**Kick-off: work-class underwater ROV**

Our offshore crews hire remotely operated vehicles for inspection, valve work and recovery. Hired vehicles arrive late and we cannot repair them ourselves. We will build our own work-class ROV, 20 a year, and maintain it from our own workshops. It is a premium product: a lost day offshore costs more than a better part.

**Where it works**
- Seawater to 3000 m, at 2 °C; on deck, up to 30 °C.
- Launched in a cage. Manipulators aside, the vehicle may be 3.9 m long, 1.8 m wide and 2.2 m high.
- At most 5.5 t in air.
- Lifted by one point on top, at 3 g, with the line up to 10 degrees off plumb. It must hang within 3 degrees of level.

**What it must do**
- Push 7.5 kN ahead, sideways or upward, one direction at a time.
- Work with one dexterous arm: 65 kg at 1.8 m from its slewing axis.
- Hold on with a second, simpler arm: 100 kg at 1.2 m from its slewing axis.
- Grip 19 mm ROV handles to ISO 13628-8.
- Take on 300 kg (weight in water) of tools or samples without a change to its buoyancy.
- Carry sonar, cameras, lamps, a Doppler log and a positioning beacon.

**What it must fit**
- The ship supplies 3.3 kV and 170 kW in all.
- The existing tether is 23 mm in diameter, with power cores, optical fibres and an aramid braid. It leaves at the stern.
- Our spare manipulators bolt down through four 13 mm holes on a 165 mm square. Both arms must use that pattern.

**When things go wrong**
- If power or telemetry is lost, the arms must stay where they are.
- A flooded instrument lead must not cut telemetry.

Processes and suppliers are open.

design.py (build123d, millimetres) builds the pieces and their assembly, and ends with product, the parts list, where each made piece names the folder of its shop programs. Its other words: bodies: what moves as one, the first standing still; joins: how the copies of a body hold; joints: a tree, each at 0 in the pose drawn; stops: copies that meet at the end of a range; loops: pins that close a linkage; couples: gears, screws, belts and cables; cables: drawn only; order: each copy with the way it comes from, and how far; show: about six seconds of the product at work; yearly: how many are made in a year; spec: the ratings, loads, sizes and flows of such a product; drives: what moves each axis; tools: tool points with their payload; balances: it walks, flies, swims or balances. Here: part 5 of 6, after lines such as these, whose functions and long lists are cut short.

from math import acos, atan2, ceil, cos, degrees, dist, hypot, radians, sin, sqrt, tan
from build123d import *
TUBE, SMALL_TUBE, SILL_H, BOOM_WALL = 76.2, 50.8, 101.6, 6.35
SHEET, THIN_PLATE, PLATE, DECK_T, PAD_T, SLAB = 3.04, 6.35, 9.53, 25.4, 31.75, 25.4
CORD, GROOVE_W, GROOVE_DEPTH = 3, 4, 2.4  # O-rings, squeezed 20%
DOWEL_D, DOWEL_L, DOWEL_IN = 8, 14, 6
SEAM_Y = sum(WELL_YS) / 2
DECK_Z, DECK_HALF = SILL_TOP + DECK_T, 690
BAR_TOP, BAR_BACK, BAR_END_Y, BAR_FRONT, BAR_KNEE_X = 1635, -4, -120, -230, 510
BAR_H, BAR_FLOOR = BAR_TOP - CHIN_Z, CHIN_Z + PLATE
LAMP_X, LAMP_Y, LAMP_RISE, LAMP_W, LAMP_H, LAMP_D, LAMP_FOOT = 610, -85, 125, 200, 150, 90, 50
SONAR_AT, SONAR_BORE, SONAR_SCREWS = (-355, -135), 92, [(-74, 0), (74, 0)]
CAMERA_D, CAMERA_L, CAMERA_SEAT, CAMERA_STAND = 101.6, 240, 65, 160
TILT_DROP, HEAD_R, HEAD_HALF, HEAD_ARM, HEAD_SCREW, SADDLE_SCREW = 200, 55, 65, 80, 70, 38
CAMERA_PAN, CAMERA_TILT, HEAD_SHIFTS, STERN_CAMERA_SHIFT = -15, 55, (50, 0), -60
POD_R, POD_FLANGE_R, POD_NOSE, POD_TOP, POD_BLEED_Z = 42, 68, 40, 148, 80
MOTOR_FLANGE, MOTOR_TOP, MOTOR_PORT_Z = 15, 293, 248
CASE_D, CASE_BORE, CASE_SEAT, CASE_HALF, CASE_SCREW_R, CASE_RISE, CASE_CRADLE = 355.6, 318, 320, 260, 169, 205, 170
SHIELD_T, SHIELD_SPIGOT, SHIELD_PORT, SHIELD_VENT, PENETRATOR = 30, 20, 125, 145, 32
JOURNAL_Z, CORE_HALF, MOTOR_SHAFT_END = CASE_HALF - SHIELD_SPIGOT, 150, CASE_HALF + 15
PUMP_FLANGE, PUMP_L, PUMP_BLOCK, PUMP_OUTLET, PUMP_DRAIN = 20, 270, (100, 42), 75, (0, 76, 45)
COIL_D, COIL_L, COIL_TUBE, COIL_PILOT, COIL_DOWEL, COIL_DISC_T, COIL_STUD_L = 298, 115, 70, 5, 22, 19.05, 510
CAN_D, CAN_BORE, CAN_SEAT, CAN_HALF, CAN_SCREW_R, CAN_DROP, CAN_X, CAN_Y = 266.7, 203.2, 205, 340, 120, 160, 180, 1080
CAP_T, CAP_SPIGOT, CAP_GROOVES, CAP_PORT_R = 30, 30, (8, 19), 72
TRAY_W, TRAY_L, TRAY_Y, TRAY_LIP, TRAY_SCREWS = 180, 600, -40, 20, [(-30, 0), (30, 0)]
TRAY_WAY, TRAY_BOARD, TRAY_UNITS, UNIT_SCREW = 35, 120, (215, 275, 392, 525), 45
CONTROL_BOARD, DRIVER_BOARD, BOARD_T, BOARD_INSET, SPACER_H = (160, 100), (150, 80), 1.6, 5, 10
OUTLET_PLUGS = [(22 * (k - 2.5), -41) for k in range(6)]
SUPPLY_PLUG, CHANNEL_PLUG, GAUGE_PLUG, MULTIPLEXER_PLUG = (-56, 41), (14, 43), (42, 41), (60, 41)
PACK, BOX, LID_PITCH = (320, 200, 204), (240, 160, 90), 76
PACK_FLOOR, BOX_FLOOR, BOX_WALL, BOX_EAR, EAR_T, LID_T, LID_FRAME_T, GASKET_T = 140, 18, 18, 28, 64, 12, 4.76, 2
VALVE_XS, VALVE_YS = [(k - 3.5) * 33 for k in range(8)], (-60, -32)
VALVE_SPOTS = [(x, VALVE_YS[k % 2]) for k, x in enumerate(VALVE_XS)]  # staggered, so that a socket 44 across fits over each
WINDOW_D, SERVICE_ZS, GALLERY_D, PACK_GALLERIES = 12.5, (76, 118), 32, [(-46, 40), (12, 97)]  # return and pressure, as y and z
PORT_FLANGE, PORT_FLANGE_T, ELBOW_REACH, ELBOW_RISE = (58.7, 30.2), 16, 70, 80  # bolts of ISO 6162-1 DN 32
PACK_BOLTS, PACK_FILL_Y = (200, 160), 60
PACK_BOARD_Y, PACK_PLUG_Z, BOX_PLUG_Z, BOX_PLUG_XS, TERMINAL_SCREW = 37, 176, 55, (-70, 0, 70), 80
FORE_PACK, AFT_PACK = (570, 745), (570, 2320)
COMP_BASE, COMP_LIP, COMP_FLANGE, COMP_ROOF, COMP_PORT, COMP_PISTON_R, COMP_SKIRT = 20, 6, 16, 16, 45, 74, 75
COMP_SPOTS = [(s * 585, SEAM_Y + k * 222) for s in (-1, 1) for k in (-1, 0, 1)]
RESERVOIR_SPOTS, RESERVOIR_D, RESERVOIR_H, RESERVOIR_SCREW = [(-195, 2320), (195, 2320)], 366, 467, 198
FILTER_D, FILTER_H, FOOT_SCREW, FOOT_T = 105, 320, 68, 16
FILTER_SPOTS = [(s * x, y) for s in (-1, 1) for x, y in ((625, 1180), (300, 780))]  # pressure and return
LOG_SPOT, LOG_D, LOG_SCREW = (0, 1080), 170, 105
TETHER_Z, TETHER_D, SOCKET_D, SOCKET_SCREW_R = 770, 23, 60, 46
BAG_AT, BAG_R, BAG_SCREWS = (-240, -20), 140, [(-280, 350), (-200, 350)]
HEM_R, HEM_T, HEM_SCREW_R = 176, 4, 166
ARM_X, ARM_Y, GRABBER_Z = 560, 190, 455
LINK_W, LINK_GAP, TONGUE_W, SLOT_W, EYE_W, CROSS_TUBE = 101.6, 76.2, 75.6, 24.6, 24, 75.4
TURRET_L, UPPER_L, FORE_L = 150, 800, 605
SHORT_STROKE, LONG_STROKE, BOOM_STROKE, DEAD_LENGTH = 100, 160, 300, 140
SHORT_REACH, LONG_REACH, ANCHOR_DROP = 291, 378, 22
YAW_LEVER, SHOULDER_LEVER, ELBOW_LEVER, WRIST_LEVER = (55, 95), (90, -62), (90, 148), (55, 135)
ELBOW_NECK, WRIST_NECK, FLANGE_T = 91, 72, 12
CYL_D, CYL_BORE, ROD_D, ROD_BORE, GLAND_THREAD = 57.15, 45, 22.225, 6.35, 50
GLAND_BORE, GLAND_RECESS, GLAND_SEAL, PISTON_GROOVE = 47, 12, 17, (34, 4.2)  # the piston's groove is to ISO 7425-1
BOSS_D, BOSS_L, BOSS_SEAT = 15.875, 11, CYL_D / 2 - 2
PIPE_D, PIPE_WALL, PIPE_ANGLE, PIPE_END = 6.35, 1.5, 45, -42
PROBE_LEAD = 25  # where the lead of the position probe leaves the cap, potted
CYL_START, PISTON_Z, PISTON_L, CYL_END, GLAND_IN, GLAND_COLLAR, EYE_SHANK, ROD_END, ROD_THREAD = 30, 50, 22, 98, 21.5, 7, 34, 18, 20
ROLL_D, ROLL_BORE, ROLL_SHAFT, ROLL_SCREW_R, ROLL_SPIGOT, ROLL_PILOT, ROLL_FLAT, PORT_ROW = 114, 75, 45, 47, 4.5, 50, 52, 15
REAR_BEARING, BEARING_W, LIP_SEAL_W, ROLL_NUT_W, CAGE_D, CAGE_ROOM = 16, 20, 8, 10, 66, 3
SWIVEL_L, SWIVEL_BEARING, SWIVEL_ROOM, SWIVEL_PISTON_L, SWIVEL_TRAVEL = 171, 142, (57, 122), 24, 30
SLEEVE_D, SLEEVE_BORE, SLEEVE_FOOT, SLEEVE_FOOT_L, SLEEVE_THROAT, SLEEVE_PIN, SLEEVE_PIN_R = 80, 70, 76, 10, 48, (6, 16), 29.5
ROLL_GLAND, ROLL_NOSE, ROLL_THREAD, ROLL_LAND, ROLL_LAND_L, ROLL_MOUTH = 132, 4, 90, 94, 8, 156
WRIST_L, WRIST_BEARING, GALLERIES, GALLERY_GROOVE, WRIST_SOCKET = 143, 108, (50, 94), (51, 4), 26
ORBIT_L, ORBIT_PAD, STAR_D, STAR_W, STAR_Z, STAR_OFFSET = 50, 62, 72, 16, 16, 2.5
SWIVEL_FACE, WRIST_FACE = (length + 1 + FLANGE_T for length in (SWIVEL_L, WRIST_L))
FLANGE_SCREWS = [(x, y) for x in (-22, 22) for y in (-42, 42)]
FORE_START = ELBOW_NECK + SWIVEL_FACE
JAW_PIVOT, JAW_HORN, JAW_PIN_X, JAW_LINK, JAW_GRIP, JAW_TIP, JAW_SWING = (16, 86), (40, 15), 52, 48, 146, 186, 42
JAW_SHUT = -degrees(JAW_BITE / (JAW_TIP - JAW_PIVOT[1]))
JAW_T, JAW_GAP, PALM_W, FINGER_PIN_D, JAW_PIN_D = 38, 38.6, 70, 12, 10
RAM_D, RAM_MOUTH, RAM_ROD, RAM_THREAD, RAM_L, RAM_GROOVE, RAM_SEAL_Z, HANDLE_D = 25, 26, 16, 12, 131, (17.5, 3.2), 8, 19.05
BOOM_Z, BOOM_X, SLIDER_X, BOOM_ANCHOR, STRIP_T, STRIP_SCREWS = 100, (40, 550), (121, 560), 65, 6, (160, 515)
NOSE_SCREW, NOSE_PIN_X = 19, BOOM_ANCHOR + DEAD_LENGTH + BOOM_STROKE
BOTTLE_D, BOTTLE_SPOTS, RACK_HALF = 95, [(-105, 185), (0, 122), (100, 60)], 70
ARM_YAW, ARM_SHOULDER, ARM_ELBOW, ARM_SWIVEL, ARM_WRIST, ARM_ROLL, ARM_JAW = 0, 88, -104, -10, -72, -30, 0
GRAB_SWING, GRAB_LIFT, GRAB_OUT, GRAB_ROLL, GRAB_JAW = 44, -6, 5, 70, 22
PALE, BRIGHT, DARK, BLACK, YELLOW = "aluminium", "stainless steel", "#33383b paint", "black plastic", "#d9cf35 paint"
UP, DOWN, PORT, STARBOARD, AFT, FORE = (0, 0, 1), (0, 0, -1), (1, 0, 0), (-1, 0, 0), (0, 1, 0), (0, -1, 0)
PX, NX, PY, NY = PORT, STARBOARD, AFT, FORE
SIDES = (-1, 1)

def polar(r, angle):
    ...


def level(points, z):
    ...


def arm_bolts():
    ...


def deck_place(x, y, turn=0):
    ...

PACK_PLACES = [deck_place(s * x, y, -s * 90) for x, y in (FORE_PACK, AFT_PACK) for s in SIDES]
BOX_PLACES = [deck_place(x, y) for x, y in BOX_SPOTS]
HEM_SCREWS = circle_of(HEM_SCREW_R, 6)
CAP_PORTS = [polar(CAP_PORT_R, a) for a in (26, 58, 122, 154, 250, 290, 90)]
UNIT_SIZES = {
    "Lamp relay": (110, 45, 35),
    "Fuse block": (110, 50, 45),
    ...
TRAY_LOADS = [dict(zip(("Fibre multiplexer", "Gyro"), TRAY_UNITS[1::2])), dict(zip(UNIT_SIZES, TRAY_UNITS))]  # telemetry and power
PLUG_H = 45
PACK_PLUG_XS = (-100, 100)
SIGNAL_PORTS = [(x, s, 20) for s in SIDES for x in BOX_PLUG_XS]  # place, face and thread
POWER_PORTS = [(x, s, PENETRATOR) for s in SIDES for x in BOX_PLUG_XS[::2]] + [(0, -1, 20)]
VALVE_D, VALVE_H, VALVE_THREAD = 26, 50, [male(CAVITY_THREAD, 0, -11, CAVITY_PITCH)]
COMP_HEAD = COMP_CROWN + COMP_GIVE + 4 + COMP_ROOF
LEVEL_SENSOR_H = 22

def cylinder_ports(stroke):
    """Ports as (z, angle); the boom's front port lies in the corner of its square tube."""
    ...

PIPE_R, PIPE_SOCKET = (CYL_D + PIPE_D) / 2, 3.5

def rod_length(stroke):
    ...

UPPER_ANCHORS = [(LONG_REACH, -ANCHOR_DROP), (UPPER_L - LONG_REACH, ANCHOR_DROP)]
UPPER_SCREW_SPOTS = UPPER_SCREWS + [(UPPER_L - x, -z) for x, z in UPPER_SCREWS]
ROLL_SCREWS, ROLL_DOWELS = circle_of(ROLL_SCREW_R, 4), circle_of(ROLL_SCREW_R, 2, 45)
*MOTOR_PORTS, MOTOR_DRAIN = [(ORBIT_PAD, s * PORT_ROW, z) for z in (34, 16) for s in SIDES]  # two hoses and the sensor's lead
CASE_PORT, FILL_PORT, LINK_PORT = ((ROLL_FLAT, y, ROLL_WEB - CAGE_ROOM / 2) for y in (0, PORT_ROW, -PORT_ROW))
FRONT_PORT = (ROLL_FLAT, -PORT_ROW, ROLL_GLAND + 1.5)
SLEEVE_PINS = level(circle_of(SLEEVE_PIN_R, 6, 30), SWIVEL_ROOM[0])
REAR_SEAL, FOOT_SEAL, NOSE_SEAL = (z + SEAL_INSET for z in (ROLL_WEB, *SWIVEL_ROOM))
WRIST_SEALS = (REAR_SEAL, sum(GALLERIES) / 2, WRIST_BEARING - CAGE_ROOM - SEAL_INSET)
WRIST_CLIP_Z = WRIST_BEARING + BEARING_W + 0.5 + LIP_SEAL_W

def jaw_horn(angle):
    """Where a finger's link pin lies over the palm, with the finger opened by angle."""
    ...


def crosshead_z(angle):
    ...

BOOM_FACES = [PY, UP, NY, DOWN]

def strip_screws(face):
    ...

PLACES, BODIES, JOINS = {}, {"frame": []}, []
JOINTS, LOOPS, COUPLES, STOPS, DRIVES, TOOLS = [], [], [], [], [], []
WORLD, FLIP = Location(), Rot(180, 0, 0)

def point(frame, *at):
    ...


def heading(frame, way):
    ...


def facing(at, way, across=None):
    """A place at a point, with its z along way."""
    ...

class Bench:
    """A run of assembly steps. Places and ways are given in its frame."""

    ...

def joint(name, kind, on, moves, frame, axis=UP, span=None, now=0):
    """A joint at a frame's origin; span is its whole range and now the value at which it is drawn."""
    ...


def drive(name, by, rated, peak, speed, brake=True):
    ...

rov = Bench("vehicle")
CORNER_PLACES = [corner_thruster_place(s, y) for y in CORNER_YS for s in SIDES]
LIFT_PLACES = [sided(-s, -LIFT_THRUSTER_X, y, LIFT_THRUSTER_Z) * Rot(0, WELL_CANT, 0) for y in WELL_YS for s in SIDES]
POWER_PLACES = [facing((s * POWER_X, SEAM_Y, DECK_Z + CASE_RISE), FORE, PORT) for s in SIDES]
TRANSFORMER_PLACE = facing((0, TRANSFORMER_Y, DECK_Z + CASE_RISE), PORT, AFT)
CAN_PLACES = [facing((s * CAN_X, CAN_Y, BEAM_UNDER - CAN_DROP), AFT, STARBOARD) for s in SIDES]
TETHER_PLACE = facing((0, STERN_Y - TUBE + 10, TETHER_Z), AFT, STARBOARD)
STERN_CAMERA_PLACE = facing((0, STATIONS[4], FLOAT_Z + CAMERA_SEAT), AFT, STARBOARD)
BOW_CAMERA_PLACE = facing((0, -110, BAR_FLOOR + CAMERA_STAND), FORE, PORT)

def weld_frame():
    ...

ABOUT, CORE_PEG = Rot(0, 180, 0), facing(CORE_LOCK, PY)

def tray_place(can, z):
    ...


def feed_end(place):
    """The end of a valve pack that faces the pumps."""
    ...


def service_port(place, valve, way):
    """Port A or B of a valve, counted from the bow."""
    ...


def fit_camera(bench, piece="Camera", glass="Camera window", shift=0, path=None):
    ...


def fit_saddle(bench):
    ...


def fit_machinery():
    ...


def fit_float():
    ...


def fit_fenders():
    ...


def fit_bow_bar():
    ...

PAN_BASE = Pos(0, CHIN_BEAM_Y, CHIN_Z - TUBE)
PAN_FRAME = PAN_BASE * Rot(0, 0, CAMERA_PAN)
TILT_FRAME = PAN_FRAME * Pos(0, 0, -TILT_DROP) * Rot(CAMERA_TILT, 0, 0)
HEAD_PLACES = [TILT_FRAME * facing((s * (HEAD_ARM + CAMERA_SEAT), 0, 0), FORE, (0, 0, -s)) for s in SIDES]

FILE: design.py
def fit_pan_and_tilt():
    head = Bench("pan and tilt head")
    parts = [head.copy("Pan base", PAN_BASE), head.copy("Pan head", PAN_FRAME, "pan head"), head.copy("Tilt shaft", TILT_FRAME, "camera")]
    head.step(parts)
    for place, pieces, shift in zip(HEAD_PLACES, (("Camera", "Camera window"), ("Spot lamp", "Spot lamp glass")), HEAD_SHIFTS):
        fit_saddle(head.at(place, "camera"))
        fit_camera(head.at(place, "camera"), *pieces, shift)
    rov.fit(head, path=[(0, 0, -10), (0, -900, 0)])
    rov.at(PAN_BASE).screws(8, 20, [(s * HEAD_SCREW, 0, -10) for s in SIDES], DOWN)
    joint("camera pan", "hinge", "frame", "pan head", PAN_BASE, UP, (-120, 120), CAMERA_PAN)
    joint("camera tilt", "hinge", "pan head", "camera", TILT_FRAME, PX, (-90, 90), CAMERA_TILT)
    drive("camera pan", parts[:2], 30, 45, 20)
    drive("camera tilt", parts[1:], 30, 45, 20)


CYLINDERS, IN_WIDE_FORKS = {}, ("wrist pitch", "grabber lift", "grabber extension")


def cylinder(name, size, anchor, eye, axis, bodies):
    """Builds a cylinder between two pins; gives its bench, and its barrel and piston."""
    stroke = {"Short": SHORT_STROKE, "Long": LONG_STROKE, "Boom": BOOM_STROKE}[size]
    along, out = Vector(eye) - Vector(anchor), dist(anchor, eye) - DEAD_LENGTH - stroke
    frame = facing(anchor, along, Vector(axis).cross(along))
    unit = Bench(f"{name} cylinder", frame, bodies[0])
    tube = unit.put(f"{size} cylinder barrel")
    cap = unit.put("Cylinder cap", way=DOWN, weld=tube)
    for z, angle in cylinder_ports(stroke):
        way = (*polar(1, angle), 0)
        boss = unit.put("Feed elbow" if angle else "Port boss", facing((*polar(BOSS_SEAT, angle), z), way, UP), way, weld=tube)
        if angle:
            unit.put("Feed pipe", Pos(*polar(PIPE_R, angle), PIPE_END), DOWN, weld=[boss, tube])
    if name in IN_WIDE_FORKS:
        ears = [unit.put("Anchor boss", facing((0, s * EYE_W / 2, 0), (0, s, 0)), (0, s, 0), weld=cap) for s in SIDES]
        for s, ear in zip(SIDES, ears):
            unit.put("Anchor bush", facing((0, s * CROSS_TUBE / 2, 0), (0, s, 0)), (0, s, 0), press=ear)
    else:
        unit.put("Anchor bush", facing((0, EYE_W / 2, 0), PY), PY, press=cap)
    unit.put(f"{size} position probe", Pos(0, 0, PISTON_Z))
    moving = Bench(f"{name} rod and piston", frame * Pos(0, 0, PISTON_Z + out), bodies[1])
    piston = moving.put("Cylinder piston")
    moving.o_ring("Piston seal", PISTON_L / 2)
    moving.put(f"{size} piston rod", Pos(0, 0, PISTON_L))  # rod, gland and eye threads are locked and sealed with compound
    moving.put("Rod plug", Pos(0, 0, PISTON_L + rod_length(stroke) + ROD_THREAD))
    unit.fit(moving)
    head = Bench(f"{name} gland", frame * Pos(0, 0, CYL_END + stroke), bodies[0])
    gland = head.put("Cylinder gland")
    head.o_ring("Gland seal", -GLAND_SEAL)
    head.o_ring("Rod seal", -GROOVE_W / 2)
    unit.fit(head)
    unit.put("Rod eye", Pos(0, 0, along.length), body=bodies[1])
    CYLINDERS[name] = dict(frame=frame, body=bodies[0], stroke=stroke, out=out, ends=((piston, cap), (piston, gland)))
    return unit, (tube, piston)


def stroke_stops(name, slide):
    ram = CYLINDERS[name]
    STOPS.extend({"joint": slide, "at": at - ram["out"], "between": list(pair)} for at, pair in zip((0, ram["stroke"]), ram["ends"]))


def lever_cylinder(bench, name, size, anchor, anchor_body, lever, axis, torque, speed):
    """Pins a cylinder's eye into the fork on the bench; its barrel swings on the neighbouring link."""
    eye, world_axis, bodies = point(bench.frame, *lever), heading(bench.frame, axis), (f"{name} barrel", f"{name} rod")
    unit, by = cylinder(name, size, anchor, eye, world_axis, bodies)
    bench.at(unit.frame).fit(unit, DOWN)
    bench.put("Lever pin", facing(Vector(lever) - Vector(axis) * 35, axis), axis, 100, press=BODIES[bench.body][0])
    joint(f"{name} anchor", "hinge", anchor_body, bodies[0], unit.frame, PY)
    joint(f"{name} stroke", "slide", *bodies, unit.frame)
    LOOPS.append({"between": [bodies[1], bench.body], "at": eye, "axis": world_axis})
    drive(name, by, *torque, speed)


def rear_bearing(unit, spun, housing, shaft):
    """The nut sets both bearings."""
    JOINS.append([unit.bearing("Roll", Pos(0, 0, REAR_BEARING + BEARING_W) * FLIP, shaft, spun.body, DOWN), housing, "press"])
    spun.put("Bearing lock nut", Pos(0, 0, REAR_BEARING) * FLIP, DOWN)
    unit.o_ring("Flange O-ring", GROOVE_DEPTH / 2)


def fit_to_flange(carrier, unit, face, screw):
    carrier.step([carrier.copy("Dowel", facing((face - DOWEL_IN, a, b), PX), press=BODIES[carrier.body][0]) for a, b in ROLL_DOWELS], PX)
    carrier.fit(unit, PX)
    carrier.screws(8, screw, [(face - FLANGE_T, a, b) for a, b in ROLL_SCREWS], NX)


def swivel(name, carrier, face, turning, angle):
    """A helical actuator on the flange at x = face. Its sleeve is pinned in the housing by hand; the shaft then slides in, and the gland is screwed home."""
    frame, fixed, rate = carrier.frame * Plane.YZ.offset(face).location, carrier.body, SWIVEL_TRAVEL / 180
    unit, gland, case = (Bench(f"{name} {part}", frame, fixed) for part in ("unit", "bearing gland", "housing"))
    spun = unit.at(frame * Rot(0, 0, angle), turning)
    shaft = spun.put("Swivel screw shaft")
    seated = [unit.put("Bearing seal", Pos(0, 0, SWIVEL_BEARING + BEARING_W + 0.5), DOWN), unit.bearing("Roll", Pos(0, 0, SWIVEL_BEARING), shaft, turning, DOWN)]
    gland.put("Bearing gland", press=seated)
    for seal, z in (("Gland O-ring", ROLL_MOUTH - ROLL_LAND_L / 2), ("Nose seal", NOSE_SEAL), ("Rotary seal", NOSE_SEAL)):
        gland.o_ring(seal, z)
    unit.fit(gland, DOWN)
    piston = unit.put("Swivel screw piston", Pos(0, 0, (sum(SWIVEL_ROOM) + SLEEVE_FOOT_L - SWIVEL_PISTON_L) / 2 + angle * rate), DOWN, body=f"{name} piston")
    housing = case.put("Swivel housing")
    case.o_ring("Rotary seal", REAR_SEAL)
    case.step([case.copy("Sleeve pin", Pos(x, y, z - SLEEVE_PIN[1] / 2), press=housing) for x, y, z in SLEEVE_PINS])
    liner = Bench(f"{name} sleeve", frame, fixed)
    sleeve = liner.put("Swivel spline sleeve")
    liner.o_ring("Sleeve seal", FOOT_SEAL)
    case.fit(liner)
    unit.fit(case, DOWN)
    rear_bearing(unit, spun, housing, shaft)
    fit_to_flange(carrier, unit, face, 25)
    joint(name, "hinge", fixed, turning, frame, UP, (-90, 90), angle)
    joint(f"{name} stroke", "slide", fixed, f"{name} piston", frame)
    COUPLES.append({"follows": f"{name} stroke", "drive": name, "ratio": rate, "between": [piston, shaft], "unit": True})
    drive(name, (sleeve, shaft), 340, 360, 45)


def wrist_roll(name, frame, fixed, turning, angle):
    """Built like a wheel hub: the spindle is pushed in through seal and front bearing. The motor stands behind the housing, and its link enters the spindle's spline."""
    unit = Bench(f"{name} unit", frame, fixed)
    spun = unit.at(frame * Rot(0, 0, angle), turning)
    housing, shaft = unit.put("Wrist housing"), spun.copy("Wrist spindle")
    for z in WRIST_SEALS:
        unit.o_ring("Rotary seal", z)
    JOINS.append([unit.bearing("Roll", Pos(0, 0, WRIST_BEARING), shaft, turning, UP), housing, "press"])
    unit.put("Bearing seal", Pos(0, 0, WRIST_CLIP_Z - LIP_SEAL_W), press=housing)
    unit.put("Wrist circlip", Pos(0, 0, WRIST_CLIP_Z) * FLIP, snap=housing)
    unit.step([shaft])
    rear_bearing(unit, spun, housing, shaft)
    motor = [unit.copy("Wrist motor stator", Pos(0, 0, -ORBIT_L)), spun.copy("Wrist motor rotor", Pos(0, 0, -ORBIT_L))]
    unit.step(motor, DOWN)
    joint(name, "hinge", fixed, turning, frame)
    drive(name, motor, 290, 320, 190)
    return unit, shaft


def hand(name, carrier, face, roll, opening, payload, holds=None):
    """Screws a wrist with its jaws to the flange at x = face on the carrier's bench; gives the palm's frame."""
    frame, body, slide = carrier.frame * Plane.YZ.offset(face + ORBIT_L).location, f"{name} hand", f"{name} jaw ram"
    unit, spindle = wrist_roll(f"{name} roll", frame, carrier.body, body, roll)
    palm_frame, z = frame * Rot(0, 0, roll) * Pos(0, 0, WRIST_FACE), crosshead_z(opening)
    jaws, ram = unit.at(palm_frame, body), Bench(f"{name} ram", palm_frame * Pos(0, 0, z), slide)
    piston = ram.put("Jaw ram")
    ram.o_ring("Ram piston seal", RAM_SEAL_Z - RAM_L)
    jaws.fit(ram)
    jaws.put("Ram seal", Pos(0, 0, -4), press=spindle)
    palm = jaws.put("Palm")
    jaws.screws(8, 22, level(FLANGE_SCREWS, FLANGE_T))
    jaws.put("Crosshead", Pos(0, 0, z), body=slide)
    shut = z if holds else crosshead_z(JAW_SHUT)
    joint(f"{name} jaw", "slide", body, slide, ram.frame, UP, (crosshead_z(JAW_SWING), shut), z)
    drive(f"{name} jaw", (spindle, piston), 10000, 10300, 20)
    fingers, (horn_x, horn_z) = [], jaw_horn(opening)
    for turn, which in ((0, "first"), (180, "second")):
        half, finger, link = jaws.at(palm_frame * Rot(0, 0, turn)), f"{name} {which} finger", f"{name} {which} link"
        pivot = Pos(JAW_PIVOT[0], 0, JAW_PIVOT[1])
        fingers.append(half.put("Jaw finger", pivot * Rot(0, opening, 0), PX, body=finger))
        half.put("Finger pin", pivot * facing((0, -PALM_W / 2, 0), PY), PY, press=palm)
        along = (horn_x - JAW_PIN_X, 0, horn_z - z)
        links = [half.put("Finger link", facing((JAW_PIN_X, s * (JAW_GAP + THIN_PLATE) / 2, z), PY, along), PX, body=link) for s in SIDES]
        half.step([half.copy("Link pin", facing((x, -25, h), PY), link, press=links) for x, h in ((JAW_PIN_X, z), (horn_x, horn_z))], PY)
        joint(finger, "hinge", body, finger, half.frame * pivot, PY)
        joint(link, "hinge", slide, link, half.frame * Pos(JAW_PIN_X, 0, z), PY)
        LOOPS.append({"between": [link, finger], "at": point(half.frame, horn_x, 0, horn_z), "axis": heading(half.frame, PY)})
    STOPS.append({"joint": f"{name} jaw", "at": crosshead_z(JAW_SWING) - z, "between": [piston, spindle]})
    STOPS.append({"joint": f"{name} jaw", "at": shut - z, "between": [fingers[0], holds or fingers[1]]})
    TOOLS.append({"on": palm, "at": point(palm_frame, 0, 0, JAW_GRIP), "payload_kg": payload})
    fit_to_flange(carrier, unit, face, 80)
    return palm_frame


def pitched(frame, length, angle):
    return frame * Pos(length, 0, 0) * Rot(0, -angle, 0)


def in_plane(lever, x=0):
    along, up = polar(*lever)
    return x + along, 0, up


ARM_BASE = Location((ARM_X, ARM_Y, DECK_Z + LINK_W / 2), (0, 0, -90))
ARM_TURRET = ARM_BASE * Rot(0, 0, ARM_YAW)
UPPER_ARM = pitched(ARM_TURRET, TURRET_L, ARM_SHOULDER)
ELBOW = pitched(UPPER_ARM, UPPER_L, ARM_ELBOW)
FOREARM = ELBOW * Rot(ARM_SWIVEL, 0, 0)
WRIST = pitched(FOREARM, FORE_L, ARM_WRIST)
GRAB_BASE = Location((-ARM_X, ARM_Y, GRABBER_Z), (0, 0, -90))
GRAB_TURRET = GRAB_BASE * Rot(0, 0, GRAB_SWING)
BOOM = pitched(GRAB_TURRET, TURRET_L, GRAB_LIFT)
SLIDER = BOOM * Pos(GRAB_OUT, 0, BOOM_Z)


def shoulder(name, axes, base, turret, yaw, link, link_body):
    """Base, turret and their two cylinders, which arm and grabber share."""
    bench = Bench(name, turret, f"{name} turret")
    fork = bench.put("Turret")
    bench.bushes(fork, (0, 0, 0), UP)
    bench.bushes(fork, (TURRET_L, 0, 0))
    joint(axes[0], "hinge", "frame", bench.body, base, UP, (-60, 60), yaw)
    lever_cylinder(bench, axes[0], "Short", point(base, -SHORT_REACH, 0, 0), "frame", (*polar(*YAW_LEVER), 0), DOWN, (980, 1400), 30)
    lever_cylinder(bench, axes[1], "Long", point(link, LONG_REACH, 0, -ANCHOR_DROP), link_body, in_plane(SHOULDER_LEVER, TURRET_L), NY, (2100, 2320), 30)
    foot = bench.at(base, "frame")
    foot.put("Arm base half", way=DOWN)
    foot.put("Arm base half", FLIP, UP, 60)
    foot.pin("Pivot", (0, 0, 0), DOWN)
    foot.pin("Anchor", (-SHORT_REACH, 0, 0), DOWN)
    return bench


def fit_arm():
    arm = shoulder("arm", ("shoulder yaw", "shoulder pitch"), ARM_BASE, ARM_TURRET, ARM_YAW, UPPER_ARM, "upper arm")
    joint("shoulder pitch", "hinge", arm.body, "upper arm", UPPER_ARM, NY, (-30, 90), ARM_SHOULDER)
    joint("elbow pitch", "hinge", "upper arm", "elbow", ELBOW, NY, (-120, 0), ARM_ELBOW)
    elbow = Bench("lower arm", ELBOW, "elbow")
    elbow.bushes(elbow.put("Elbow yoke"), (0, 0, 0))
    swivel("elbow swivel", elbow, ELBOW_NECK, "forearm", ARM_SWIVEL)
    forearm = elbow.at(FOREARM, "forearm")
    forearm.put("Forearm", way=PX)
    forearm.screws(8, 22, [(FORE_START + FLANGE_T, a, b) for a, b in FLANGE_SCREWS], PX)
    joint("wrist pitch", "hinge", "forearm", "wrist", WRIST, NY, (-100, 20), ARM_WRIST)
    wrist = Bench("arm wrist", WRIST, "wrist")
    wrist.bushes(wrist.put("Wrist yoke"), (0, 0, 0))
    palm = hand("arm", wrist, WRIST_NECK, ARM_ROLL, ARM_JAW, 65, holds="Sampler rack-1")
    lever_cylinder(wrist, "wrist pitch", "Short", point(FOREARM, FORE_L - SHORT_REACH, 0, 0), "forearm", in_plane(WRIST_LEVER), NY, (800, 980), 45)
    forearm.fit(wrist, PX)
    forearm.pin("Pivot", (FORE_L, 0, 0), NY)
    forearm.pin("Anchor", (FORE_L - SHORT_REACH, 0, 0), NY)
    lever_cylinder(elbow, "elbow pitch", "Long", point(UPPER_ARM, UPPER_L - LONG_REACH, 0, ANCHOR_DROP), "upper arm", in_plane(ELBOW_LEVER), NY, (870, 1600), 30)
    upper = arm.at(UPPER_ARM, "upper arm")
    upper.put("Upper arm left shell", way=PY)
    upper.fit(elbow, NY)
    upper.put("Upper arm right shell", way=NY)
    upper.screws(8, 45, [(x, -30, z) for x, z in UPPER_SCREW_SPOTS], NY)
    for x, (anchor_x, anchor_z) in zip((0, UPPER_L), UPPER_ANCHORS):
        upper.pin("Pivot", (x, 0, 0), NY)
        upper.pin("Anchor", (anchor_x, 0, anchor_z), NY)
    rov.fit(arm, path=[(0, 0, 15), (0, -1200, 0)])
    rov.at(ARM_BASE).screws(12, 120, level(arm_bolts(), LINK_W / 2))
    return palm


def fit_grabber():
    grabber = shoulder("grabber", ("grabber swing", "grabber lift"), GRAB_BASE, GRAB_TURRET, GRAB_SWING, BOOM, "boom")
    joint("grabber lift", "hinge", grabber.body, "boom", BOOM, NY, (-30, 75), GRAB_LIFT)
    joint("grabber extension", "slide", "boom", "inner boom", SLIDER * Pos(BOOM_X[1], 0, 0), PX, (0, BOOM_STROKE), GRAB_OUT)
    boom = Bench("grabber boom", BOOM * Pos(0, 0, BOOM_Z), "boom")
    tube = boom.put("Outer boom")
    boom.step([boom.copy("Boom cheek", Pos(0, s * (LINK_W + LINK_GAP) / 4, -BOOM_Z), weld=tube) for s in SIDES], DOWN)
    for face in BOOM_FACES:
        boom.put("Wear strip", facing(Vector(face) * (LINK_W / 2 - BOOM_WALL), face, PX), PX, 600)
        boom.screws(6, 10, strip_screws(face), face)
    slider = Bench("grabber slider", SLIDER, "inner boom")
    nose = slider.put("Boom nose")
    hand("grabber", slider, SLIDER_X[1] + FLANGE_T, GRAB_ROLL, GRAB_JAW, 100)
    ram, by = cylinder("grabber extension", "Boom", point(boom.frame, BOOM_ANCHOR, 0, 0), point(SLIDER, NOSE_PIN_X, 0, 0), heading(BOOM, NY), ("boom", "inner boom"))
    slider.put("Inner boom", way=NX, travel=700)
    for face in BOOM_FACES:
        slider.screws(8, 25, [(SLIDER_X[1] - NOSE_SCREW, face[1] * TUBE / 2, face[2] * TUBE / 2)], face, sunk=True)
    slider.fit(ram, NX)
    slider.put("Nose pin", facing((NOSE_PIN_X, -30, 0), PY), PY, press=nose)
    stroke_stops("grabber extension", "grabber extension")
    drive("grabber extension", by, 18000, 26000, 100)
    boom.fit(slider, PX)
    boom.step([boom.copy("Boom spacer", facing((BOOM_ANCHOR, s * LINK_GAP / 2, 0), (0, s, 0))) for s in SIDES], NX, 150)
    boom.pin("Anchor", (BOOM_ANCHOR, 0, 0), NY)
    link = grabber.at(BOOM, "boom")
    link.fit(boom)
    link.pin("Pivot", (0, 0, 0), NY)
    link.pin("Anchor", (LONG_REACH, 0, -ANCHOR_DROP), NY)
    rov.fit(grabber, path=[(0, 0, 10), (0, -1200, 0)])
    rov.at(GRAB_BASE).screws(12, 120, level(arm_bolts(), LINK_W / 2))


def fit_sampling_gear(palm):
    grip = rov.at(palm * Pos(0, 0, JAW_GRIP), "arm hand")
    grip.step([grip.copy("Sampler rack")] + [grip.copy(piece, facing((x, 0, z), PY)) for x, z in BOTTLE_SPOTS for piece in ("Sample bottle", "Sample plunger")], PY, 700)
    bag = Bench("sample bag", deck_place(*BAG_AT))
    bag.put("Bag ring")
    bag.put("Sample bag", Pos(0, 0, PLATE))
    bag.put("Bag keeper", Pos(0, 0, PLATE + HEM_T))
    bag.screws(6, 16, level(HEM_SCREWS, PLATE + HEM_T + SHEET))
    rov.fit(bag, FORE, 1200)
    rov.screws(8, 25, level(BAG_SCREWS, DECK_Z + PLATE))


weld_frame()
ARM_PALM = fit_arm()
fit_grabber()
fit_machinery()
fit_float()
fit_fenders()
fit_pan_and_tilt()
fit_bow_bar()
fit_sampling_gear(ARM_PALM)


# ---------------------------------------------------------------- Cables and hoses

CABLES = []
HOSE, LEAD_SHEATH, OIL_LINE, ORANGE = "black rubber", "#22303a rubber", "#c9a85a plastic", "#f0d2b0 plastic"

# The corners of each run; hoses are given to port and mirrored for starboard
ROUTES = {
    "make-up": [(120, 2260, 720), (120, 2000, 720), (120, 2000, 540), (60, 1180, 540), (60, 1180, 360)],
    "pump drain": [(250, 1350, 575), (320, 1500, 575), (320, 1640, 700), (195, 2210, 730)],
    "wrist drain": [(255, 2220, 690), (400, 1900, 690), (400, 1800, 560), (400, 1300, 490), (420, 700, 490), (420, 700, 305)],
    "fore pack return": [(524, 780, 442), (524, 975, 442)],
    "fore pack pressure": [(625, 1080, 442), (582, 975, 442)],
    "aft pack return": [(300, 900, 437), (400, 1100, 570), (400, 1400, 700), (524, 2090, 740)],
    "aft pack pressure": [(450, 1180, 282), (470, 1380, 640), (582, 2090, 660)],
    "fore horizontal A": [(380, 2200, 180), (380, 2060, 180), (40, 2060, 180), (40, 2060, 600), (40, 1820, 600), (110, 1720, 600), (110, 1530, 600), (40, 1430, 600), (40, 540, 600), (40, 540, 740)],
    "fore horizontal B": [(360, 2200, 220), (360, 2200, 500), (360, 2060, 500), (100, 2060, 500), (100, 480, 500), (100, 480, 720)],
    "fore horizontal drain": [(280, 2260, 660), (280, 2060, 660), (280, 2060, 560), (200, 2060, 560), (200, 440, 560), (200, 440, 740)],
    "fore vertical A": [(389, 2270, 190), (389, 2270, 770), (200, 2200, 770), (200, 2200, 1035), (200, 1072, 1035), (190, 1065, 1710)],
    "fore vertical B": [(412, 2270, 230), (412, 2270, 820), (200, 2135, 820), (200, 2135, 972), (200, 1020, 972), (190, 1035, 1710)],
    "fore vertical drain": [(280, 2300, 830), (150, 2250, 830), (150, 2250, 1005), (200, 1050, 1005), (190, 1050, 1660)],
    "aft vertical A": [(389, 2370, 190), (389, 2370, 770), (200, 2470, 770), (200, 2470, 960), (200, 2350, 1090), (190, 2335, 1710)],
    "aft vertical B": [(412, 2370, 230), (412, 2370, 820), (190, 2385, 820), (190, 2385, 950), (200, 2290, 1050), (190, 2305, 1710)],
    "aft vertical drain": [(280, 2360, 680), (140, 2430, 680), (140, 2430, 970), (200, 2320, 1080), (190, 2320, 1660)],
    "aft horizontal A": [(360, 2440, 180), (360, 2840, 180), (360, 2840, 560), (180, 2840, 560), (180, 2840, 720)],
    "aft horizontal B": [(360, 2440, 240), (360, 2440, 740), (160, 2440, 740), (160, 2820, 740)],
    "aft horizontal drain": [(280, 2400, 720), (180, 2400, 720), (180, 2780, 720)],
    "tether": [(0, 2800, 760), (0, 2800, 540), (-460, 2800, 540), (-460, 2960, 540), (-460, 2960, 200)],
    "starboard motor": [(-470, 2540, 207), (-480, 2560, 470), (-480, 2090, 470), (-300, 2090, 360), (-125, 2090, 360)],
    "port motor": [(-600, 2560, 200), (-720, 2560, 200), (-720, 2680, 200), (-720, 2680, 360), (-460, 2680, 360), (-460, 2120, 360), (380, 2120, 360)],
    "primary": [(-600, 2920, 200), (-600, 2920, 360), (-600, 2760, 360)],
    "secondary": [(440, 2760, 360), (440, 2020, 360), (440, 2020, 640), (440, 1880, 640), (200, 1880, 640)],
    "fibres": [(-540, 2580, 200), (-540, 2580, 400), (-460, 2580, 400), (-460, 1860, 400), (-460, 1860, 740), (-240, 1860, 740)],
    "housing link": [(120, 1540, 740), (-120, 1540, 740)],
    "starboard lamp": [(160, 1540, 780), (160, 1540, 700), (-20, 1540, 700), (-20, 340, 700), (-20, 340, 1200), (-20, 100, 1200), (-300, 100, 1200), (-300, -80, 1200), (-300, -80, 1480)],
    "port lamp": [(200, 1540, 780), (200, 1540, 700), (340, 1540, 700), (340, 600, 700), (340, 600, 920), (340, 340, 920), (340, 340, 1200), (340, -80, 1200), (340, -80, 1480)],
    "arm bus": [(240, 1540, 740), (380, 1540, 740), (380, 845, 740), (380, 845, 410), (760, 845, 410), (760, 845, 328)],
    "instrument box": [(160, 1820, 640), (80, 1820, 640), (80, 2560, 640), (480, 2560, 640), (480, 2560, 200)],
    "grabber bus": [(-200, 1540, 780), (-380, 1540, 780), (-380, 845, 780), (-380, 845, 410), (-760, 845, 410), (-760, 845, 328)],
    "bow box": [(-142, 1580, 765), (-85, 1580, 680), (-85, 1580, 570), (-85, 1000, 570), (-80, 1000, 200)],

    "Doppler log": [(-160, 1540, 640), (-160, 1540, 560), (-160, 1080, 560), (0, 1080, 560)],
    "sonar": [(0, 920, 200), (0, 920, 280), (-180, 920, 280), (-180, 340, 280), (-180, 340, 1160), (-180, -140, 1160), (-360, -140, 1160)],
    "bow camera": [(60, 980, 200), (-200, 980, 200), (-200, 340, 200), (-200, 340, 1280), (-200, 100, 1280), (0, 100, 1280), (0, 100, 1460)],
    "starboard thruster bus": [(540, 2520, 200), (540, 2520, 420), (-760, 2520, 420), (-760, 2520, 300), (-760, 2420, 300)],
    "port thruster bus": [(180, 1570, 776), (680, 1570, 776), (680, 1570, 580), (680, 2420, 580), (760, 2420, 580), (760, 2420, 328)],
    "level sensor": [(585, 0, 545), (660, 2000, 545), (660, 2220, 545), (745, 2220, 545), (745, 2220, 328)],
    "stern camera": [(480, 2960, 200), (480, 2960, 920), (0, 2960, 920), (0, 2820, 920), (0, 2820, 1000)],
    "starboard oil level": [(-740, 2220, 300), (-740, 2220, 680), (-200, 2220, 680), (-200, 2320, 680)],
    "port oil level": [(740, 2220, 300), (740, 2220, 680), (200, 2220, 680), (200, 2320, 680)],
    "pan and tilt": [(0, 560, 200), (0, 560, 920), (0, 340, 920), (0, 340, 1180)],
    "pilot camera": [(-80, 560, 200), (-80, 560, 920), (-80, 355, 920), (-80, 355, 1160), (-320, 355, 1160)],
    "spot lamp": [(80, 540, 200), (180, 540, 200), (180, 360, 200), (180, 360, 1160), (320, 360, 1160)],
    "grabber pack oil": [(-630, 1466, 530), (-450, 1440, 530), (-450, 1440, 400), (-490, 1300, 400), (-490, 1040, 400), (-630, 1040, 400), (-630, 1040, 328)],
    "bow box oil": [(-630, 1460, 515), (-630, 1345, 515), (-630, 1345, 200), (-630, 1300, 200), (160, 1300, 200), (160, 760, 200)],
    "starboard motor oil": [(-630, 1685, 530), (-460, 1720, 530), (-460, 1720, 360), (-460, 2000, 360), (-380, 2000, 360)],
    "transformer oil": [(-630, 1907, 530), (-630, 2520, 530), (-340, 2520, 460), (-340, 3000, 460), (-340, 3000, 360)],
    "arm pack oil": [(540, 1463, 530), (430, 1440, 530), (430, 1260, 530), (630, 1040, 530), (630, 1040, 328)],
    "port motor oil": [(540, 1685, 560), (480, 2000, 560), (120, 2000, 540), (120, 2000, 360)],
    "thruster pack oil": [(540, 1907, 525), (630, 2030, 525), (630, 2030, 328)],
    "pack link oil": [(630, 2520, 328), (630, 2520, 420), (630, 2128, 420), (-380, 2128, 420), (-460, 2128, 385), (-630, 2128, 385), (-630, 2128, 328)],
    "instrument box oil": [(-630, 2520, 328), (340, 2520, 300), (340, 2760, 300), (700, 2760, 300), (700, 2760, 200)],
    "high-voltage box oil": [(320, 3000, 360), (320, 3000, 420), (320, 3060, 420), (-320, 3060, 420), (-320, 3060, 200), (-320, 2760, 200)],
}


def port(frame, at=(0, 0, 0), way=UP, body="frame"):
    """A point on a body with the way in which a cable leaves or passes it."""
    return body, Vector(point(frame, *at)), Vector(heading(frame, way)).normalized()


def corner(frame, at, body="frame"):
    return body, Vector(point(frame, *at)), None


def cable(d, finish, *stops):
    """Runs from one port to another; corners between them are rounded to five diameters, or to what their legs allow."""
    *stops, (body, at, way) = stops
    stops.append((body, at, -way))
    legs = [b[1] - a[1] for a, b in zip(stops, stops[1:])]
    turns = [0 if stop[2] else tan(radians(legs[k - 1].get_angle(legs[k]) / 2)) for k, stop in enumerate(stops)]
    through = []
    for k, (body, at, way) in enumerate(stops):
        if way:
            through.append((body, at, way))
        else:
            r = min(5 * d, *(0.98 * legs[n].length / (turns[n] + turns[n + 1]) for n in (k - 1, k)))
            through += [(body, at + leg.normalized() * s * r * turns[k], leg.normalized()) for s, leg in zip(SIDES, legs[k - 1 : k + 1])]
    CABLES.append({"d": d, "finish": finish, "through": [[body, [round(v, 1) for v in at], [round(v, 3) for v in way]] for body, at, way in through]})


def run(start, points, end):
    """Corners on the frame; the first and the last are drawn into line with their ports."""
    points = [Vector(p) for p in points]
    for k, (_, at, way) in ((0, start), (-1, end)):
        points[k] = at + way * way.dot(points[k] - at)
    return [("frame", p, None) for p in points]


def laid(route, d, finish, start, end, side=1, before=(), after=()):
    """A run on the frame between two ports, with what hangs free before and after it."""
    last = [(*end[:2], -end[2]), *after] if after else [end]
    cable(d, finish, *before, start, *run(start, [(side * x, y, z) for x, y, z in ROUTES[route]], end), *last)


def lead(frame, d, finish, *points, body="frame"):
    """A short run through points in one frame."""
    first, second, *_ = points = [Vector(p) for p in points]
    start, end = port(frame, first, second - first, body), port(frame, points[-1], points[-2] - points[-1], body)
    cable(d, finish, start, *[corner(frame, p, body) for p in points[1:-1]], end)


def box_plug(box, face, k):
    return port(BOX_PLACES[box], (BOX_PLUG_XS[k], face * (BOX[1] / 2 + PLUG_H), BOX_PLUG_Z), (0, face, 0))


def can_plug(can, k):
    return port(CAN_PLACES[can], (*CAP_PORTS[k], CAN_HALF + CAP_T + PLUG_H))


def case_plug(place):
    return port(place, (-SHIELD_PORT, 0, CASE_HALF + SHIELD_T + PLUG_H))


def pack_plug(pack, end):
    place = PACK_PLACES[pack]
    return port(place, (end * PACK_PLUG_XS[1] * heading(place, PX)[1], PACK[1] / 2 + PLUG_H, PACK_PLUG_Z), PY)


def camera_plug(place, shift=0, body="frame"):
    return port(place, (0, 0, shift - CAMERA_L / 2 - 15), DOWN, body)


BOW_BOX, HV_BOX, INSTRUMENT_BOX, TELEMETRY, POWER = 0, 1, 2, 0, 1
MAIN_LOOP_Z = 700  # the main hose rises straight for its crimped ends, and turns over on a radius of 150


def hydraulics(k, side):
    """Pump, pressure filter, two valve packs, return filter and back to the pump, which the reservoir tops up; the pump's case drains to it, and so does each thruster."""
    pump = POWER_PLACES[k] * Pos(0, 0, SEAM_Y - FILTER_SPOTS[0][1])
    pressure, back = (deck_place(*spot) for spot in FILTER_SPOTS[2 * k : 2 * k + 2])
    tank, pack = deck_place(*RESERVOIR_SPOTS[k]), PACK_PLACES[2 + k]
    outlet, inlet = port(pump, (side * PUMP_OUTLET, PUMP_BLOCK[1], 0), PY), port(pressure, (0, 0, FILTER_H))
    cable(38, HOSE, outlet, *[corner(WORLD, (at.X, at.Y, MAIN_LOOP_Z)) for _, at, _ in (outlet, inlet)], inlet)
    cable(48, HOSE, port(back, (0, FILTER_D / 2, CASE_RISE), AFT), port(POWER_PLACES[k], (0, 0, CASE_HALF + SHIELD_T + PUMP_L)))
    laid("make-up", 25, HOSE, port(tank, (-side * 75, -60, RESERVOIR_H)), port(pump, (-side * PUMP_BLOCK[0], 0, 0), (-side, 0, 0)), side)
    laid("pump drain", 22, HOSE, port(POWER_PLACES[k] * Pos(0, 0, CASE_HALF + SHIELD_T), PUMP_DRAIN, PY), port(tank, (0, -110, RESERVOIR_H)), side)
    for end, place, *tappings in (("fore", PACK_PLACES[k], (19, 0, 290), (19, -90, 290)), ("aft", pack, (44, 90, 285), (38, 180, 130))):
        for kind, filter_, (y, z), (d, angle, height) in zip(("return", "pressure"), (back, pressure), PACK_GALLERIES, tappings):
            a, b = polar(FILTER_D / 2, angle)
            elbow = port(place, (feed_end(place) * (PACK[0] / 2 + ELBOW_REACH), y, z + ELBOW_RISE))
            laid(f"{end} pack {kind}", d, HOSE, port(filter_, (side * a, b, height), (side * a, b, 0)), elbow, side)
    for name, valve, place in (("fore horizontal", 0, CORNER_PLACES[k]), ("fore vertical", 2, LIFT_PLACES[k]), ("aft vertical", 5, LIFT_PLACES[2 + k]), ("aft horizontal", 7, CORNER_PLACES[2 + k])):
        for way, s in enumerate(SIDES):
            laid(f"{name} {'AB'[way]}", 19, HOSE, port(service_port(pack, valve, way)), port(place, (POD_R + 8, 15 * s * side, MOTOR_PORT_Z), PX), side)
        laid(f"{name} drain", 12, HOSE, port(tank, (side * 85, 20 * valve - 60, RESERVOIR_H)), port(place, (POD_R, 0, MOTOR_PORT_Z - 45), PX), side)


def pack_fill(pack, end):
    """The port into the oil under a valve pack's lid, at its fore or aft end."""
    place = PACK_PLACES[pack]
    way = end * heading(place, PX)[1]
    return port(place, (way * PACK[0] / 2, PACK_FILL_Y, PACK_PLUG_Z), (way, 0, 0))


def compensation():
    """Each motor (12 litres) has a compensator to itself, and so has the transformer with its box (17 litres); the cold volumes share three.
    From 30 C on deck to 2 C at 3000 m oil shrinks by 3.9%: the transformer's by 0.66 litres, half of what its compensator gives. It may warm by 75 K."""
    outlet = lambda k, aside=0: port(deck_place(*COMP_SPOTS[k]), (-COMP_PORT, aside, COMP_HEAD))
    shield = lambda place: port(place, (SHIELD_PORT, 0, CASE_HALF + SHIELD_T))
    box = lambda k: port(BOX_PLACES[k], (BOX[0] / 2, 0, BOX_PLUG_Z), PX)
    for route, start, end in (
        ("grabber pack", outlet(0, 3), pack_fill(0, 1)),
        ("bow box", outlet(0, -3), box(BOW_BOX)),
        ("starboard motor", outlet(1), shield(POWER_PLACES[0] * ABOUT)),
        ("transformer", outlet(2), shield(TRANSFORMER_PLACE * FLIP)),
        ("high-voltage box", shield(TRANSFORMER_PLACE), box(HV_BOX)),
        ("arm pack", outlet(3), pack_fill(1, 1)),
        ("port motor", outlet(4), shield(POWER_PLACES[1] * ABOUT)),
        ("thruster pack", outlet(5), pack_fill(3, -1)),
        ("pack link", pack_fill(3, 1), pack_fill(2, -1)),
        ("instrument box", pack_fill(2, 1), box(INSTRUMENT_BOX)),
    ):
        laid(f"{route} oil", 6, OIL_LINE, start, end)


def power_and_signals():
    trailing = [port(WORLD, (-650, 3850, 520), (1, -0.35, 0.25)), port(TETHER_PLACE, (0, 0, 220), DOWN)]
    laid("tether", TETHER_D, "#a9b545 plastic", port(TETHER_PLACE, (0, 0, -12), DOWN), box_plug(HV_BOX, 1, 2), before=trailing)
    lamps = [port(Pos(s * LAMP_X, LAMP_Y, BAR_FLOOR + LAMP_RISE), (-s * LAMP_W / 2, 5, 50), (-s, 0, 0)) for s in SIDES]
    for route, d, start, end in (
        ("starboard motor", 18, box_plug(HV_BOX, -1, 2), case_plug(POWER_PLACES[0] * ABOUT)),
        ("port motor", 18, box_plug(HV_BOX, -1, 0), case_plug(POWER_PLACES[1] * ABOUT)),
        ("primary", 12, box_plug(HV_BOX, 1, 0), case_plug(TRANSFORMER_PLACE * FLIP)),
        ("secondary", 16, case_plug(TRANSFORMER_PLACE), can_plug(POWER, 4)),
        ("fibres", 9, box_plug(HV_BOX, -1, 1), can_plug(TELEMETRY, 0)),
        ("housing link", 14, can_plug(POWER, 0), can_plug(TELEMETRY, 3)),
        ("starboard lamp", 9, can_plug(POWER, 1), lamps[0]),
        ("port lamp", 9, can_plug(POWER, 2), lamps[1]),
        ("arm bus", 9, can_plug(POWER, 3), pack_plug(1, 1)),
        ("instrument box", 12, can_plug(POWER, 5), box_plug(INSTRUMENT_BOX, -1, 0)),
        ("grabber bus", 9, can_plug(TELEMETRY, 1), pack_plug(0, 1)),
        ("bow box", 12, can_plug(TELEMETRY, 2), box_plug(BOW_BOX, 1, 0)),
        ("Doppler log", 9, can_plug(TELEMETRY, 4), port(deck_place(*LOG_SPOT), (0, 0, 150))),
        ("sonar", 9, box_plug(BOW_BOX, 1, 1), port(Pos(*SONAR_AT, BAR_TOP + THIN_PLATE), (0, 0, -230), DOWN)),
        ("bow camera", 9, box_plug(BOW_BOX, 1, 2), camera_plug(BOW_CAMERA_PLACE)),
        ("starboard thruster bus", 9, box_plug(INSTRUMENT_BOX, -1, 1), pack_plug(2, 1)),
        ("port thruster bus", 9, can_plug(POWER, 6), pack_plug(3, 1)),
        ("stern camera", 9, box_plug(INSTRUMENT_BOX, 1, 0), camera_plug(STERN_CAMERA_PLACE, STERN_CAMERA_SHIFT)),
        *((f"{name} oil level", 7, pack_plug(2 + k, -1), port(deck_place(*RESERVOIR_SPOTS[k]), (0, 0, RESERVOIR_H))) for k, name in enumerate(("starboard", "port"))),
    ):
        laid(route, d, LEAD_SHEATH, start, end)
    for x, y in COMP_SPOTS:
        laid("level sensor", 4, LEAD_SHEATH, port(deck_place(x, y), (0, 0, COMP_HEAD + LEVEL_SENSOR_H)), pack_plug(2 + (x > 0), -1), x / abs(x))
    laid("pan and tilt", 9, LEAD_SHEATH, box_plug(BOW_BOX, -1, 1), port(PAN_BASE, (0, HEAD_R, -35), PY))
    for route, k, s, place, shift in zip(("pilot camera", "spot lamp"), (0, 2), SIDES, HEAD_PLACES, HEAD_SHIFTS):
        hanger = port(WORLD, (s * 320, 100, 1160), AFT)
        loop = [port(WORLD, (s * 330, 20, 1040), DOWN), port(WORLD, (s * 285, 20, 930), (-s, 0, 0)), port(PAN_FRAME, (s * 235, 90, -130), (0, 0.6, 1), "pan head")]
        laid(route, 9, "white plastic" if s < 0 else LEAD_SHEATH, box_plug(BOW_BOX, -1, k), hanger, after=[*loop, camera_plug(place, shift, "camera")])


def inner_wiring():
    """From each connector to its winding, probe, terminal strip or board, and from the driver boards to the valves."""
    for place, winding in [(place * ABOUT, CORE_HALF + 60) for place in POWER_PLACES] + [(TRANSFORMER_PLACE * end, 1.5 * COIL_L) for end in (WORLD, FLIP)]:
        cable(12, "red plastic", port(place, (-SHIELD_PORT, 0, CASE_HALF + SHIELD_T - 14), DOWN), port(place, (-SHIELD_PORT, 0, winding)))
    for ram in CYLINDERS.values():
        frame, body = ram["frame"], ram["body"]
        for y, finish in ((-1.3, LOW_VOLTS), (0, "white plastic"), (1.3, BLACK)):  # 5 V, wiper, ground
            cable(1.2, finish, port(frame, (CYL_D / 2, y, PROBE_LEAD), NX, body), corner(frame, (0, y, PROBE_LEAD), body), port(frame, (0, y, PISTON_Z - 9), DOWN, body))
    for box, place in enumerate(BOX_PLACES):
        for x, s, _ in POWER_PORTS if box == HV_BOX else SIGNAL_PORTS:
            cable(4, "red plastic", port(place, (x, s * (BOX[1] / 2 - 14), BOX_PLUG_Z), (0, -s, 0)), port(place, (0.9 * x, s * 15, BOX_PLUG_Z), (0, s, 0)))
    for place in PACK_PLACES:
        board, over = PACK_FLOOR + SPACER_H + BOARD_T, PACK_PLUG_Z
        for x in PACK_PLUG_XS:
            at = (0.6 * x, PACK_BOARD_Y + 26)
            cable(3, "red plastic", port(place, (x, PACK[1] / 2 - 14, over), NY), corner(place, (x, at[1], over)), corner(place, (*at, over)), port(place, (*at, board)))
        for x, y in VALVE_SPOTS:
            for pin, finish in ((-1, BLACK), (0, LOW_VOLTS), (1, "white plastic")):  # its two coils, and their common 24 V
                (a, b), z = (0.48 * x + 2.5 * pin, PACK_BOARD_Y - 33), over + 6 * pin
                bends = [corner(place, (*at, z)) for at in ((a, b), (a, b - 5), (x, VALVE_YS[1] + 20))]
                cable(1.2, finish, port(place, (a, b, board)), *bends, port(place, (x, y + VALVE_D / 2, z), PY))


MAINS, LOW_VOLTS, VIDEO = "brown plastic", "red plastic", "blue plastic"


def from_connector(k, aside=0, rise=0):
    """A lead's first points over the tray; those from the two lower connectors come up through its grommets."""
    x, height, start = CAP_PORTS[k][0] + aside, CAP_PORTS[k][1] - TRAY_Y - SHEET, 14 - CAP_T - CAP_SPIGOT
    if height < 0:
        return (x, start, height), (x, TRAY_WAY, height), (x, TRAY_WAY, 45 + rise)
    return (x, start, height + rise), (x, TRAY_WAY, height + rise)


def to_plug(plug, height):
    return [(plug[0], TRAY_BOARD + plug[1], z) for z in (height, SPACER_H + BOARD_T)]


def to_unit(can, unit, x, y, height):
    return [(x, TRAY_LOADS[can][unit] + y, z) for z in (height, UNIT_SIZES[unit][2])]


def power_wiring():
    """120 V stays on the fuse block, the relay, the insulation monitor and the supply's input; the board sees 24 V only."""
    tray, on = tray_place(CAN_PLACES[POWER], 0), lambda *where: to_unit(POWER, *where)
    lead(tray, 5, MAINS, *from_connector(4, 0, 45), *on("Fuse block", -45, 0, 90))
    lead(tray, 4, MAINS, *on("Fuse block", -20, 13, 92)[::-1], *on("DC supply", -20, -55, 92))
    lead(tray, 3, MAINS, *on("Fuse block", 35, 13, 100)[::-1], *on("Insulation monitor", 35, -30, 100))
    for s, connector, outlet in ((1, 1, 4), (-1, 2, 1)):  # each flood lamp: fuse to relay, relay to lamp, and the relay's input
        lead(tray, 3, MAINS, *on("Fuse block", 8 * s, -13, 70)[::-1], *on("Lamp relay", 8 * s, 13, 70))
        lead(tray, 3, MAINS, *from_connector(connector), *on("Lamp relay", 20 * s, 13, 105))
        lead(tray, 2, LOW_VOLTS, *to_plug(OUTLET_PLUGS[outlet], 55)[::-1], *on("Lamp relay", 35 * s, -13, 55))
    lead(tray, 4, LOW_VOLTS, *to_plug(SUPPLY_PLUG, 88)[::-1], *on("DC supply", -55, 50, 88))
    lead(tray, 4, LOW_VOLTS, *from_connector(0, 3, 3), *on("DC supply", 55, 50, 95))  # the link's 24 V
    lead(tray, 2, LOW_VOLTS, *from_connector(0, -3), *to_plug(CHANNEL_PLUG, 75))  # and its eight pairs
    lead(tray, 2, VIDEO, *from_connector(5, 3, 28), *from_connector(0, 0, -5)[::-1])  # the stern camera's video goes on by the link
    lead(tray, 3, LOW_VOLTS, *from_connector(3), *to_plug(OUTLET_PLUGS[0], 78))  # arm pack
    lead(tray, 3, LOW_VOLTS, *from_connector(5, -3), *to_plug(OUTLET_PLUGS[3], 45))  # instrument box
    lead(tray, 3, LOW_VOLTS, *from_connector(6), *to_plug(OUTLET_PLUGS[2], 105))  # port thruster pack
    lead(tray, 3, LOW_VOLTS, *to_plug(OUTLET_PLUGS[5], 50)[::-1], *PAST_UNITS, *on("Insulation monitor", 45, 30, 80))


PAST_UNITS = [(76, TRAY_BOARD, 50), (76, TRAY_UNITS[3] - 30, 80)]


def telemetry_wiring():
    """The multiplexer takes the fibres and all video, and gives each unit a channel of its own."""
    tray, mux = tray_place(CAN_PLACES[TELEMETRY], 0), lambda x, height: to_unit(TELEMETRY, "Fibre multiplexer", x, -45, height)
    lead(tray, 2, VIDEO, *from_connector(0), *mux(52, 100))  # fibres
    lead(tray, 4, LOW_VOLTS, *from_connector(3, -3, -2), (-62, TRAY_BOARD, 76), *to_plug(SUPPLY_PLUG, 76))  # link
    lead(tray, 2, VIDEO, *from_connector(3, -3, 4), (-63, TRAY_BOARD, 83), *mux(-50, 85))  # its video and the power board's eight pairs
    lead(tray, 3, LOW_VOLTS, *to_plug(MULTIPLEXER_PLUG, 80)[::-1], *mux(35, 80))
    lead(tray, 4, VIDEO, *to_plug(CHANNEL_PLUG, 80)[::-1], *mux(10, 80))  # this board's eight pairs
    for k in range(3):  # to the bow box: sonar; pan and tilt with the cameras; spot lamp
        lead(tray, 3, LOW_VOLTS, *from_connector(2, 4 * (k - 1), -2), *to_plug(OUTLET_PLUGS[k], 103))
    lead(tray, 2, VIDEO, *from_connector(2, 0, 4), *mux(-20, 108))
    lead(tray, 3, LOW_VOLTS, *from_connector(1), *to_plug(OUTLET_PLUGS[3], 105))  # grabber pack
    lead(tray, 3, LOW_VOLTS, *from_connector(4), (OUTLET_PLUGS[4][0], TRAY_WAY + 15, 45), *to_plug(OUTLET_PLUGS[4], 45))  # Doppler log
    lead(tray, 3, LOW_VOLTS, *from_connector(5, 0, 15), (22, TRAY_BOARD, 60), *to_plug(GAUGE_PLUG, 60))
    lead(tray, 3, LOW_VOLTS, *to_plug(OUTLET_PLUGS[5], 50)[::-1], *PAST_UNITS, (UNIT_SIZES["Gyro"][0] / 2, *PAST_UNITS[1][1:]))


LOOM_Y, LOOM_PITCH, LOOM_D = 74, 7, 6


def to_cylinder(name, lane):
    """From the loom into a cylinder's port (lanes 0 and 1), or to its position probe (lane 2)."""
    ram = CYLINDERS[name]
    frame, body, (z, angle) = ram["frame"], ram["body"], (*cylinder_ports(ram["stroke"]), (PROBE_LEAD, 0))[lane]
    end = port(frame, (BOSS_SEAT + BOSS_L if lane < 2 else CYL_D / 2, 0, z), PX, body)
    if angle:
        return [port(frame, (*polar(PIPE_R, angle), PIPE_END), DOWN, body)]
    if name in ("shoulder yaw", "grabber swing"):  # through the back of the base
        out = (57, 64, 50)[lane]
        return [port(frame, (out - 6, 0, -45), (6, 0, z + 45)), corner(frame, (out, 0, z), body), end]
    if name == "grabber extension":  # the hose over the boom, the lead inside it
        out = 41 if lane else 80
        return [port(frame, (out, 0, -45), UP, body), corner(frame, (out, 0, z), body), end]
    y = -LOOM_Y - lane * LOOM_PITCH
    return [port(frame, (50, y, z), PX, body), corner(frame, (80, y, z), body), corner(frame, (80, 0, z), body), end]


def to_roll_unit(link, face, body, lane, at, start=-5):
    """Into a port of the swivel or wrist whose rear face lies at x = face."""
    (r, y, z), out = at, ORBIT_PAD + (30, 37, 23)[lane]
    return [port(link, (face + start, out, y), PX, body), corner(link, (face + z, out, y), body), port(link, (face + z, r, y), PY, body)]


def loom(pack, row, lane, stations, branch, finish=HOSE):
    """One hose or sensor lead of an arm: each function has a row in the bundle, and its two hoses and its lead a lane each."""
    place = PACK_PLACES[pack]
    side, x = SIDES[pack], FORE_PACK[0] - PACK[1] / 2 - 22 - row * LOOM_PITCH
    if lane < 2:
        start = port(service_port(place, row, lane))
        out = [corner(WORLD, (side * x, start[1].Y, start[1].Z)), port(WORLD, (side * x, 610, start[1].Z), FORE)]
    else:
        start = pack_plug(pack, -1)
        over = [(side * 745, start[1].Y, start[1].Z), (side * 745, start[1].Y, 400), (side * x, start[1].Y, 400), (side * x, start[1].Y, 290)]
        out = [*[corner(WORLD, at) for at in over], port(WORLD, (side * x, 610, 290), FORE)]
    cable(LOOM_D if lane < 2 else 4, finish, start, *out, *bundled(row, lane, stations), *branch)


def bundled(row, lane, stations):
    return [port(frame, (0, lane * LOOM_PITCH, (row - 3) * LOOM_PITCH), PX, body) for body, frame in stations]


def swivel_oil(stations):
    """From under the arm pack's lid to the swivel's rear bearing, and on to its front bearing."""
    cable(4, OIL_LINE, pack_fill(1, -1), *bundled(0, 2, stations), *to_roll_unit(ELBOW, ELBOW_NECK, "elbow", 2, FILL_PORT))
    (_, y, rear), (*_, front), out = LINK_PORT, FRONT_PORT, ROLL_FLAT + 15
    lead(ELBOW * Pos(ELBOW_NECK, 0, y), 4, OIL_LINE, (rear, ROLL_FLAT, 0), (rear, out, 0), (front, out, 0), (front, ROLL_FLAT, 0), body="elbow")


def wrist_drain(k, stations, link, face, body, finish=HOSE):
    """The motor's leakage oils the wrist's bearings, and goes back along the arm to the reservoir."""
    side = SIDES[k]
    tank, foot = port(deck_place(*RESERVOIR_SPOTS[k]), (side * 60, -100, RESERVOIR_H)), port(WORLD, (side * 420, 610, 305), AFT)
    laid("wrist drain", LOOM_D, finish, tank, foot, side, after=[*bundled(4, 2, stations), *to_roll_unit(link, face, body, 2, MOTOR_DRAIN, -10)])


def station(body, at, way, across):
    return body, Plane(origin=at, x_dir=way, z_dir=Vector(way).cross(Vector(across))).location


def beside(body, link, x, z=0, climb=0):
    return body, link * Location((x, LOOM_Y, z), (0, -climb, 0))
